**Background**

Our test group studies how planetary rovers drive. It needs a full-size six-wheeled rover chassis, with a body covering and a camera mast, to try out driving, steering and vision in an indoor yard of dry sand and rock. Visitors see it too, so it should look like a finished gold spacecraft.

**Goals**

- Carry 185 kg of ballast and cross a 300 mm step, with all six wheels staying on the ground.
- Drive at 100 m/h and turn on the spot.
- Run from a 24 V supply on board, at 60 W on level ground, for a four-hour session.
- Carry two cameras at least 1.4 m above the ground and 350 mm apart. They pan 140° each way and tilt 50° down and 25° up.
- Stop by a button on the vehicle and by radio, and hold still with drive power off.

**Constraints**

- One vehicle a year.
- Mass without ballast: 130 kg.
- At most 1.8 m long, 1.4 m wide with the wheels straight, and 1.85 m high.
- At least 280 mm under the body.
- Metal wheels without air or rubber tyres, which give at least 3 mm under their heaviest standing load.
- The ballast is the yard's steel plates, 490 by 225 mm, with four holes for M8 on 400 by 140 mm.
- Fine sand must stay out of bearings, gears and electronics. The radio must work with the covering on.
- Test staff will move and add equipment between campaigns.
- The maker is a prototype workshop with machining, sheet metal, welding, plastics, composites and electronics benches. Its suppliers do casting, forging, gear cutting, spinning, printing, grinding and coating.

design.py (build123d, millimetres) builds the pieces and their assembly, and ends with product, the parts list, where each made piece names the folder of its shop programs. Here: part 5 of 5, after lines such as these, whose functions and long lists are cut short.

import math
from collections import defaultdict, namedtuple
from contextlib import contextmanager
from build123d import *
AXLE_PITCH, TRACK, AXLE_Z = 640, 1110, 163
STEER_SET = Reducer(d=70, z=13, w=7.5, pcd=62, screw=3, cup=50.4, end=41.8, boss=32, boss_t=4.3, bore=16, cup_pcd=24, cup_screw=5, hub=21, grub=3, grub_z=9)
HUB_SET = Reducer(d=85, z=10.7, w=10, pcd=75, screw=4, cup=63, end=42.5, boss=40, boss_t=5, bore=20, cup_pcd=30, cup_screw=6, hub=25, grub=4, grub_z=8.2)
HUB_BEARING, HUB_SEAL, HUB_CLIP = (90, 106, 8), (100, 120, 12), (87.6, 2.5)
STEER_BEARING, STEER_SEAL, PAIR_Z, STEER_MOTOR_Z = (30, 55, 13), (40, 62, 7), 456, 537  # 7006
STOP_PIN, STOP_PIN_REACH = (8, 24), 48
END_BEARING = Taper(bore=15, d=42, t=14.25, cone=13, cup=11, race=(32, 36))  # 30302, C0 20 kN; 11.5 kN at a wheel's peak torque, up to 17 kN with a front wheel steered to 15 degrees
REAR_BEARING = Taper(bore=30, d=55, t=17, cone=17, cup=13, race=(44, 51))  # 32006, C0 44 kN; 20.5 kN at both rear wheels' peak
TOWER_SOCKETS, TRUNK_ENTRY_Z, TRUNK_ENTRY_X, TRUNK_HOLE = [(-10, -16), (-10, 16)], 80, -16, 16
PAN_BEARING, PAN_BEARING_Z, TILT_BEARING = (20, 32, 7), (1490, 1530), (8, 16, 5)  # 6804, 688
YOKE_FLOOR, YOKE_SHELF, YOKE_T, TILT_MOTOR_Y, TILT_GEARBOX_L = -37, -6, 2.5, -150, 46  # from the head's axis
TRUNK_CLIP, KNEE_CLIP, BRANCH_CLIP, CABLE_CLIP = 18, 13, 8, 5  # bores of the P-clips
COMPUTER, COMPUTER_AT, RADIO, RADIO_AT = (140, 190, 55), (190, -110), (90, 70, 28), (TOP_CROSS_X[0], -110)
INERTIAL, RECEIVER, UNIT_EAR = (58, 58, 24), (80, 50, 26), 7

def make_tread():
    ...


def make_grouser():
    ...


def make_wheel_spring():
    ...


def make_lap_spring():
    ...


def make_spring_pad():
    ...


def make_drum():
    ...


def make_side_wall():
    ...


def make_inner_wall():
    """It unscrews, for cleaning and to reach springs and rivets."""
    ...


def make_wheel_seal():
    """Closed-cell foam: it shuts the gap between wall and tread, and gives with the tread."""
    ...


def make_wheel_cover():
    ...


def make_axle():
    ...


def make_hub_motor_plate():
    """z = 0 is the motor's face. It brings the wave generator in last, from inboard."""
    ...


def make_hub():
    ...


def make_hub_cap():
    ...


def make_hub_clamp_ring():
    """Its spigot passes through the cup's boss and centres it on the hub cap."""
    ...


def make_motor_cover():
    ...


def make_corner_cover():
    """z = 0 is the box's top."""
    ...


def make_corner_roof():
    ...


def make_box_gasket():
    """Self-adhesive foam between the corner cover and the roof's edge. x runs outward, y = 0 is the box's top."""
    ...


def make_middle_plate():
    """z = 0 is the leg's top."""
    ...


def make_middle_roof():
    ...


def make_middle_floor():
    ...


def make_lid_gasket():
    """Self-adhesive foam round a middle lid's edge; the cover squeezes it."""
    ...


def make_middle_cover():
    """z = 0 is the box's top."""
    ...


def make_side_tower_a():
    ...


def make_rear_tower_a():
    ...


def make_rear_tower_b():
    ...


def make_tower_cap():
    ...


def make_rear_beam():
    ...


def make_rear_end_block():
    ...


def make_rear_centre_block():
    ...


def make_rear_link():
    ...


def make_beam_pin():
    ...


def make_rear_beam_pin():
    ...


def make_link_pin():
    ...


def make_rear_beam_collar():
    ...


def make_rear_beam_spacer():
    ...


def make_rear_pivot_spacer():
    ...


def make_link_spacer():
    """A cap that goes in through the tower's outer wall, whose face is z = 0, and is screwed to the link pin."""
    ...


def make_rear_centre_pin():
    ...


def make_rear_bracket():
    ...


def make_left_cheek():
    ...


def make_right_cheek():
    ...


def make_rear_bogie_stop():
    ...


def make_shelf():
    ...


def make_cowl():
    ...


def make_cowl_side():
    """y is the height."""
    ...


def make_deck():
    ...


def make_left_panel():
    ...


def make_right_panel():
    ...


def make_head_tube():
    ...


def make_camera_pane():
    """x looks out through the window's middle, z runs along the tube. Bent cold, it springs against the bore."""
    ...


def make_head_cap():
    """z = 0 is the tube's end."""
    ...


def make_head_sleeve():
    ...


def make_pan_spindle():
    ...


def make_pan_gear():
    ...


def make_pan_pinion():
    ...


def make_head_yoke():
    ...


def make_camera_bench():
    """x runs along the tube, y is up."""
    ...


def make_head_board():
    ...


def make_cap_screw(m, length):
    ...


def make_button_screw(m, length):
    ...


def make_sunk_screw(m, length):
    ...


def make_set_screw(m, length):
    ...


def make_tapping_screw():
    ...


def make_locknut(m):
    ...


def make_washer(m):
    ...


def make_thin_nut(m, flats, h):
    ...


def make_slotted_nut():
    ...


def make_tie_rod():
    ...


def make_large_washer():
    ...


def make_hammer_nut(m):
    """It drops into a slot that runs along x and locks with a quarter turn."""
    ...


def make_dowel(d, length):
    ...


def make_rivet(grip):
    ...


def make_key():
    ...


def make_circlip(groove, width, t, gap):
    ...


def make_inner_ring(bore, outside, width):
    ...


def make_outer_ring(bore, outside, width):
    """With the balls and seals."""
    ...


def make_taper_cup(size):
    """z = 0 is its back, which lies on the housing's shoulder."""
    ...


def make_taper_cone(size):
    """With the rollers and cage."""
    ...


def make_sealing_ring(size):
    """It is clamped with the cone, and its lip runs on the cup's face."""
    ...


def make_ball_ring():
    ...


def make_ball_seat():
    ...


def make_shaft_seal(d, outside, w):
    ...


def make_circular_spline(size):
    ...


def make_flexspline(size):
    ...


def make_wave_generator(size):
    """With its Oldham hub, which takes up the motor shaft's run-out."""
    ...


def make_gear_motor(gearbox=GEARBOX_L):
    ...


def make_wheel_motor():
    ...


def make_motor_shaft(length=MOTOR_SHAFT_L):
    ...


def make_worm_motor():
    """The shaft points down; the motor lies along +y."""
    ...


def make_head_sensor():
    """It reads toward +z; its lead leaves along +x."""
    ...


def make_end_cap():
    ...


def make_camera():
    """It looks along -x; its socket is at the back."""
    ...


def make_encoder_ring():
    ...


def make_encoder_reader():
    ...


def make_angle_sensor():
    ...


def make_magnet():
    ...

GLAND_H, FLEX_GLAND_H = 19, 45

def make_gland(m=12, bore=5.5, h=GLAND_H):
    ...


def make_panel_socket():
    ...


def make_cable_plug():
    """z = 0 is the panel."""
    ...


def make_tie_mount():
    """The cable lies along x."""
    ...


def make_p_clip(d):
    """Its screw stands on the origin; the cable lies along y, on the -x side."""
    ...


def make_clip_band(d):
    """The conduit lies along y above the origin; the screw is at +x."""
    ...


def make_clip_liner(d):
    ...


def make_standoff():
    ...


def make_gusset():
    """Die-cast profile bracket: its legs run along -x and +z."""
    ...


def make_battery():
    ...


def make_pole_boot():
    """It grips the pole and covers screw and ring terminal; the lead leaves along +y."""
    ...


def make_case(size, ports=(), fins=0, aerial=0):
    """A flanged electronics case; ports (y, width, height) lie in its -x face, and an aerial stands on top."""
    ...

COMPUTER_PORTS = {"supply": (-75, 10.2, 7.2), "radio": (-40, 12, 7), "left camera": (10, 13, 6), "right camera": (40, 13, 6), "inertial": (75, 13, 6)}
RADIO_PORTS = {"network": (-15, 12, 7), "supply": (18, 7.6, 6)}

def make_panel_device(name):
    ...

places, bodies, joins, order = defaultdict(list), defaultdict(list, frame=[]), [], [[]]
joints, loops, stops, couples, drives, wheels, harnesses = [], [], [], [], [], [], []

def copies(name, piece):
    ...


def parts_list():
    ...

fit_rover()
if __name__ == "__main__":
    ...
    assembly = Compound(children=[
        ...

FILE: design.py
        *copies("Axle", make_axle()),  # Axle
        *copies("Hub", make_hub()),  # Hub
        *copies("Hub cap", make_hub_cap()),  # Hub cap
        *copies("Hub clamp ring", make_hub_clamp_ring()),  # Hub clamp ring
        *copies("Hub motor plate", make_hub_motor_plate()),  # Hub motor plate
        *copies("Motor cover", make_motor_cover()),  # Motor cover
        *copies("Corner roof", make_corner_roof()),  # Corner roof
        *copies("Beam pin", make_beam_pin()),  # Beam pin
        *copies("Link spacer", make_link_spacer()),  # Link spacer
        *copies("Link pin", make_link_pin()),  # Link pin
        *copies("Side tower a", make_side_tower_a()),  # Side tower a
        *copies("Middle plate", make_middle_plate()),  # Middle plate
        *copies("Middle roof", make_middle_roof()),  # Middle roof
        *copies("Middle floor", make_middle_floor()),  # Middle floor
        *copies("Lid gasket", make_lid_gasket()),  # Lid gasket
        *copies("Tower cap", make_tower_cap()),  # Tower cap
        *copies("Corner cover", make_corner_cover()),  # Corner cover
        *copies("Box gasket", make_box_gasket()),  # Box gasket
        *copies("Middle cover", make_middle_cover()),  # Middle cover
        *copies("Rear bracket", make_rear_bracket()),  # Rear bracket
        *copies("Left cheek", make_left_cheek()),  # Left cheek
        *copies("Right cheek", make_right_cheek()),  # Right cheek
        *copies("Rear centre pin", make_rear_centre_pin()),  # Rear centre pin
        *copies("Rear centre block", make_rear_centre_block()),  # Rear centre block
        *copies("Rear pivot spacer", make_rear_pivot_spacer()),  # Rear pivot spacer
        *copies("Rear end block", make_rear_end_block()),  # Rear end block
        *copies("Rear beam spacer", make_rear_beam_spacer()),  # Rear beam spacer
        *copies("Rear beam pin", make_rear_beam_pin()),  # Rear beam pin
        *copies("Rear beam collar", make_rear_beam_collar()),  # Rear beam collar
        *copies("Rear bogie stop", make_rear_bogie_stop()),  # Rear bogie stop
        *copies("Rear beam", make_rear_beam()),  # Rear beam
        *copies("Rear link", make_rear_link()),  # Rear link
        *copies("Rear tower b", make_rear_tower_b()),  # Rear tower b
        *copies("Rear tower a", make_rear_tower_a()),  # Rear tower a
        *copies("Pan spindle", make_pan_spindle()),  # Pan spindle
        *copies("Head sleeve", make_head_sleeve()),  # Head sleeve
        *copies("Pan gear", make_pan_gear()),  # Pan gear
        *copies("Head tube", make_head_tube()),  # Head tube
        *copies("Head yoke", make_head_yoke()),  # Head yoke
        *copies("Pan pinion", make_pan_pinion()),  # Pan pinion
        *copies("Camera bench", make_camera_bench()),  # Camera bench
        *copies("Camera pane", make_camera_pane()),  # Camera pane
        *copies("Head cap", make_head_cap()),  # Head cap
        *copies("Shelf", make_shelf()),  # Shelf
        *copies("Head board", make_head_board()),  # Head board
        *copies("Drum", make_drum()),  # Drum
        *copies("Wheel cover", make_wheel_cover()),  # Wheel cover
        *copies("Wheel spring", make_wheel_spring()),  # Wheel spring
        *copies("Lap spring", make_lap_spring()),  # Lap spring
        *copies("Spring pad", make_spring_pad()),  # Spring pad
        *copies("Tread", make_tread()),  # Tread
        *copies("Grouser", make_grouser()),  # Grouser
        *copies("Side wall", make_side_wall()),  # Side wall
        *copies("Inner wall", make_inner_wall()),  # Inner wall
        *copies("Wheel seal", make_wheel_seal()),  # Wheel seal
        *copies("Left panel", make_left_panel()),  # Left panel
        *copies("Right panel", make_right_panel()),  # Right panel
        *copies("Deck", make_deck()),  # Deck
        *copies("Cowl side", make_cowl_side()),  # Cowl side
        *copies("Cowl", make_cowl()),  # Cowl
        *copies("Angle sensor", make_angle_sensor()),  # Angle sensor
        *copies("Battery", make_battery()),  # Battery
        *copies("Bearing 688 inner", make_inner_ring(*TILT_BEARING)),  # Bearing 688 inner
        *copies("Bearing 688 outer", make_outer_ring(*TILT_BEARING)),  # Bearing 688 outer
        *copies("Bearing 6804 inner", make_inner_ring(*PAN_BEARING)),  # Bearing 6804 inner
        *copies("Bearing 6804 outer", make_outer_ring(*PAN_BEARING)),  # Bearing 6804 outer
        *copies("Bearing 7006 inner", make_inner_ring(*STEER_BEARING)),  # Bearing 7006 inner
        *copies("Bearing 7006 outer", make_outer_ring(*STEER_BEARING)),  # Bearing 7006 outer
        *copies("Bearing 09008 inner", make_inner_ring(*HUB_BEARING)),  # Bearing 09008 inner
        *copies("Bearing 09008 outer", make_outer_ring(*HUB_BEARING)),  # Bearing 09008 outer
        *copies("Bearing 30302 inner", make_taper_cone(END_BEARING)),  # Bearing 30302 inner
        *copies("Bearing 30302 outer", make_taper_cup(END_BEARING)),  # Bearing 30302 outer
        *copies("Bearing 32006 inner", make_taper_cone(REAR_BEARING)),  # Bearing 32006 inner
        *copies("Bearing 32006 outer", make_taper_cup(REAR_BEARING)),  # Bearing 32006 outer
        *copies("Bearing GE15 inner", make_ball_ring()),  # Bearing GE15 inner
        *copies("Bearing GE15 outer", make_ball_seat()),  # Bearing GE15 outer
        *copies("Button screw M3x8", make_button_screw(3, 8)),  # Button screw M3x8
        *copies("Button screw M4x8", make_button_screw(4, 8)),  # Button screw M4x8
        *copies("Button screw M4x12", make_button_screw(4, 12)),  # Button screw M4x12
        *copies("Button screw M5x8", make_button_screw(5, 8)),  # Button screw M5x8
        *copies("Button screw M6x16", make_button_screw(6, 16)),  # Button screw M6x16
        *copies("Button screw M6x30", make_button_screw(6, 30)),  # Button screw M6x30
        *copies("Cable plug", make_cable_plug()),  # Cable plug
        *copies("Camera", make_camera()),  # Camera
        *copies("Cap screw M3x6", make_cap_screw(3, 6)),  # Cap screw M3x6
        *copies("Cap screw M3x8", make_cap_screw(3, 8)),  # Cap screw M3x8
        *copies("Cap screw M3x10", make_cap_screw(3, 10)),  # Cap screw M3x10
        *copies("Cap screw M3x12", make_cap_screw(3, 12)),  # Cap screw M3x12
        *copies("Cap screw M3x20", make_cap_screw(3, 20)),  # Cap screw M3x20
        *copies("Cap screw M3x25", make_cap_screw(3, 25)),  # Cap screw M3x25
        *copies("Cap screw M4x8", make_cap_screw(4, 8)),  # Cap screw M4x8
        *copies("Cap screw M4x12", make_cap_screw(4, 12)),  # Cap screw M4x12
        *copies("Cap screw M4x16", make_cap_screw(4, 16)),  # Cap screw M4x16
        *copies("Cap screw M4x18", make_cap_screw(4, 18)),  # Cap screw M4x18
        *copies("Cap screw M4x35", make_cap_screw(4, 35)),  # Cap screw M4x35
        *copies("Cap screw M5x10", make_cap_screw(5, 10)),  # Cap screw M5x10
        *copies("Cap screw M5x12", make_cap_screw(5, 12)),  # Cap screw M5x12
        *copies("Cap screw M5x16", make_cap_screw(5, 16)),  # Cap screw M5x16
        *copies("Cap screw M5x25", make_cap_screw(5, 25)),  # Cap screw M5x25
        *copies("Cap screw M6x10", make_cap_screw(6, 10)),  # Cap screw M6x10
        *copies("Cap screw M6x12", make_cap_screw(6, 12)),  # Cap screw M6x12
        *copies("Cap screw M6x14", make_cap_screw(6, 14)),  # Cap screw M6x14
        *copies("Cap screw M6x16", make_cap_screw(6, 16)),  # Cap screw M6x16
        *copies("Cap screw M6x25", make_cap_screw(6, 25)),  # Cap screw M6x25
        *copies("Cap screw M6x30", make_cap_screw(6, 30)),  # Cap screw M6x30
        *copies("Cap screw M6x55", make_cap_screw(6, 55)),  # Cap screw M6x55
        *copies("Cap screw M8x16", make_cap_screw(8, 16)),  # Cap screw M8x16
        *copies("Cap screw M8x20", make_cap_screw(8, 20)),  # Cap screw M8x20
        *copies("Cap screw M8x25", make_cap_screw(8, 25)),  # Cap screw M8x25
        *copies("Cap screw M8x30", make_cap_screw(8, 30)),  # Cap screw M8x30
        *copies("Cap screw M8x35", make_cap_screw(8, 35)),  # Cap screw M8x35
        *copies("Cap screw M8x40", make_cap_screw(8, 40)),  # Cap screw M8x40
        *copies("Cap screw M8x65", make_cap_screw(8, 65)),  # Cap screw M8x65
        *copies("Cap screw M8x70", make_cap_screw(8, 70)),  # Cap screw M8x70
        *copies("Charge fuse holder", make_panel_device("Fuse holder")),  # Charge fuse holder
        *copies("Charge socket", make_panel_device("Charge socket")),  # Charge socket
        *copies("Circlip 14", make_circlip(13.4, 2.1, 1, 2.6)),  # Circlip 14
        *copies("Circlip 20", make_circlip(19, 2.6, 1.2, 3.6)),  # Circlip 20
        *copies("Circular spline", make_circular_spline(STEER_SET)),  # Circular spline
        *copies("Computer", make_case(COMPUTER, COMPUTER_PORTS.values(), fins=13)),  # Computer
        *copies("Data plug", make_cable_plug()),  # Data plug
        *copies("Dowel 4x20", make_dowel(4, 20)),  # Dowel 4x20
        *copies("Dowel 4x24", make_dowel(4, 24)),  # Dowel 4x24
        *copies("Dowel 6x16", make_dowel(6, 16)),  # Dowel 6x16
        *copies("Dowel 6x20", make_dowel(6, 20)),  # Dowel 6x20
        *copies("Dowel 8x20", make_dowel(8, 20)),  # Dowel 8x20
        *copies("Encoder reader", make_encoder_reader()),  # Encoder reader
        *copies("Encoder ring", make_encoder_ring()),  # Encoder ring
        *copies("End cap", make_end_cap()),  # End cap
        *copies("Flex gland", make_gland(h=FLEX_GLAND_H)),  # Flex gland
        *copies("Flexspline", make_flexspline(STEER_SET)),  # Flexspline
        *copies("Fuse holder", make_panel_device("Fuse holder")),  # Fuse holder
        *copies("Gear motor", make_gear_motor()),  # Gear motor
        *copies("Gear motor shaft", make_motor_shaft()),  # Gear motor shaft
        *copies("Gland", make_gland()),  # Gland
        *copies("Gland nut", make_thin_nut(12, 15, 2.8)),  # Gland nut
        *copies("Gusset", make_gusset()),  # Gusset
        *copies("Hammer nut M4", make_hammer_nut(4)),  # Hammer nut M4
        *copies("Hammer nut M5", make_hammer_nut(5)),  # Hammer nut M5
        *copies("Hammer nut M6", make_hammer_nut(6)),  # Hammer nut M6
        *copies("Head sensor", make_head_sensor()),  # Head sensor
        *copies("Hub circular spline", make_circular_spline(HUB_SET)),  # Hub circular spline
        *copies("Hub flexspline", make_flexspline(HUB_SET)),  # Hub flexspline
        *copies("Hub seal", make_shaft_seal(*HUB_SEAL)),  # Hub seal
        *copies("Hub wave generator", make_wave_generator(HUB_SET)),  # Hub wave generator
        *copies("Inertial unit", make_case(INERTIAL)),  # Inertial unit
        *copies("Isolator", make_panel_device("Isolator")),  # Isolator
        *copies("Key", make_key()),  # Key
        *copies("Lamp", make_panel_device("Lamp")),  # Lamp
        *copies("Large washer", make_large_washer()),  # Large washer
        *copies("Locknut M3", make_locknut(3)),  # Locknut M3
        *copies("Locknut M5", make_locknut(5)),  # Locknut M5
        *copies("Locknut M8", make_locknut(8)),  # Locknut M8
        *copies("Locknut M10", make_locknut(10)),  # Locknut M10
        *copies("Locknut M12", make_locknut(12)),  # Locknut M12
        *copies("Locknut M20", make_locknut(20)),  # Locknut M20
        *copies("Magnet", make_magnet()),  # Magnet
        *copies("Nut M8", make_thin_nut(8, 13, 6.8)),  # Nut M8
        *copies("P-clip 5", make_p_clip(CABLE_CLIP)),  # P-clip 5
        *copies("P-clip 8", make_p_clip(BRANCH_CLIP)),  # P-clip 8
        *copies("P-clip 13 band", make_clip_band(KNEE_CLIP)),  # P-clip 13 band
        *copies("P-clip 13 liner", make_clip_liner(KNEE_CLIP)),  # P-clip 13 liner
        *copies("P-clip 18 band", make_clip_band(TRUNK_CLIP)),  # P-clip 18 band
        *copies("P-clip 18 liner", make_clip_liner(TRUNK_CLIP)),  # P-clip 18 liner
        *copies("Pan motor", make_worm_motor()),  # Pan motor
        *copies("Pan motor shaft", make_motor_shaft(16)),  # Pan motor shaft
        *copies("Panel nut", make_thin_nut(22, 28, 4)),  # Panel nut
        *copies("Panel socket", make_panel_socket()),  # Panel socket
        *copies("Pole boot", make_pole_boot()),  # Pole boot
        *copies("Radio", make_case(RADIO, RADIO_PORTS.values(), aerial=80)),  # Radio
        *copies("Reset button", make_panel_device("Reset button")),  # Reset button
        *copies("Rivet 3x1.7", make_rivet(1.7)),  # Rivet 3x1.7
        *copies("Rivet 3x4", make_rivet(4)),  # Rivet 3x4
        *copies("Rivet 3x4.9", make_rivet(4.9)),  # Rivet 3x4.9
        *copies("Sealing ring 30302", make_sealing_ring(END_BEARING)),  # Sealing ring 30302
        *copies("Sealing ring 32006", make_sealing_ring(REAR_BEARING)),  # Sealing ring 32006
        *copies("Set screw M3x6", make_set_screw(3, 6)),  # Set screw M3x6
        *copies("Set screw M4x6", make_set_screw(4, 6)),  # Set screw M4x6
        *copies("Set screw M5x6", make_set_screw(5, 6)),  # Set screw M5x6
        *copies("Set screw M5x10", make_set_screw(5, 10)),  # Set screw M5x10
        *copies("Slotted nut", make_slotted_nut()),  # Slotted nut
        *copies("Snap ring 90", make_circlip(HUB_CLIP[0], 4, HUB_CLIP[1], 6)),  # Snap ring 90
        *copies("Socket nut", make_thin_nut(16, 19, 3)),  # Socket nut
        *copies("Stainless sunk screw M5x16", make_sunk_screw(5, 16)),  # Stainless sunk screw M5x16
        *copies("Standoff", make_standoff()),  # Standoff
        *copies("Steering seal", make_shaft_seal(*STEER_SEAL)),  # Steering seal
        *copies("Stop button", make_panel_device("Stop button")),  # Stop button
        *copies("Stop pin", make_dowel(*STOP_PIN)),  # Stop pin
        *copies("Stop receiver", make_case(RECEIVER, aerial=60)),  # Stop receiver
        *copies("Sunk screw M3x10", make_sunk_screw(3, 10)),  # Sunk screw M3x10
        *copies("Sunk screw M4x12", make_sunk_screw(4, 12)),  # Sunk screw M4x12
        *copies("Sunk screw M5x16", make_sunk_screw(5, 16)),  # Sunk screw M5x16
        *copies("Tapping screw 3.9x32", make_tapping_screw()),  # Tapping screw 3.9x32
        *copies("Tie mount", make_tie_mount()),  # Tie mount
        *copies("Tie rod M8x275", make_tie_rod()),  # Tie rod M8x275
        *copies("Tilt motor", make_gear_motor(TILT_GEARBOX_L)),  # Tilt motor
        *copies("Tilt motor shaft", make_motor_shaft()),  # Tilt motor shaft
        *copies("Trunk gland", make_gland(TRUNK_HOLE, 13)),  # Trunk gland
        *copies("Washer M10", make_washer(10)),  # Washer M10
        *copies("Washer M12", make_washer(12)),  # Washer M12
        *copies("Washer M20", make_washer(20)),  # Washer M20
        *copies("Wave generator", make_wave_generator(STEER_SET)),  # Wave generator
        *copies("Wheel motor", make_wheel_motor()),  # Wheel motor
        *copies("Wheel motor shaft", make_motor_shaft()),  # Wheel motor shaft
    ])

    def steer(angle):
        """All four corners at right angles to the line to the rover's middle."""
        return {f"{end} {side} steering": angle * a * b for end, a in (("front", -1), ("rear", 1)) for side, b in (("left", 1), ("right", -1))}

    product = {
        "name": "Six-wheeled Mars rover chassis breadboard",
        "yearly": 1,
        "pieces": parts_list(),
        "bodies": dict(bodies),
        "joins": joins,
        "joints": joints,
        "stops": stops,
        "loops": loops,
        "couples": couples,
        "drives": drives,
        "rolls": {"along": [-1, 0, 0], "wheels": wheels},
        "harnesses": harnesses,
        "order": order[0],
        "carries": [{"on": ["Payload bearer-1", "Payload bearer-2"], "newtons": 1815}],  # 185 kg of ballast plates between the stops, clamped by the four tie rods at 5 kN each
        "spec": {"grams": 130000, "volts": 24, "watts": 60},
        "show": [
            {"move": {"pan": -90, "tilt": -35}, "seconds": 1},
            {"move": {"pan": 90, "tilt": 15}, "seconds": 1.5},
            {"move": {"pan": 0, "tilt": -20, "roll": 300}, "seconds": 1},
            {"move": {"roll": 1000}, "seconds": 2},
            {"move": steer(round(math.degrees(math.atan2(AXLE_PITCH, TRACK / 2)))), "seconds": 1},
            {"move": steer(0), "seconds": 1},
        ],
    }
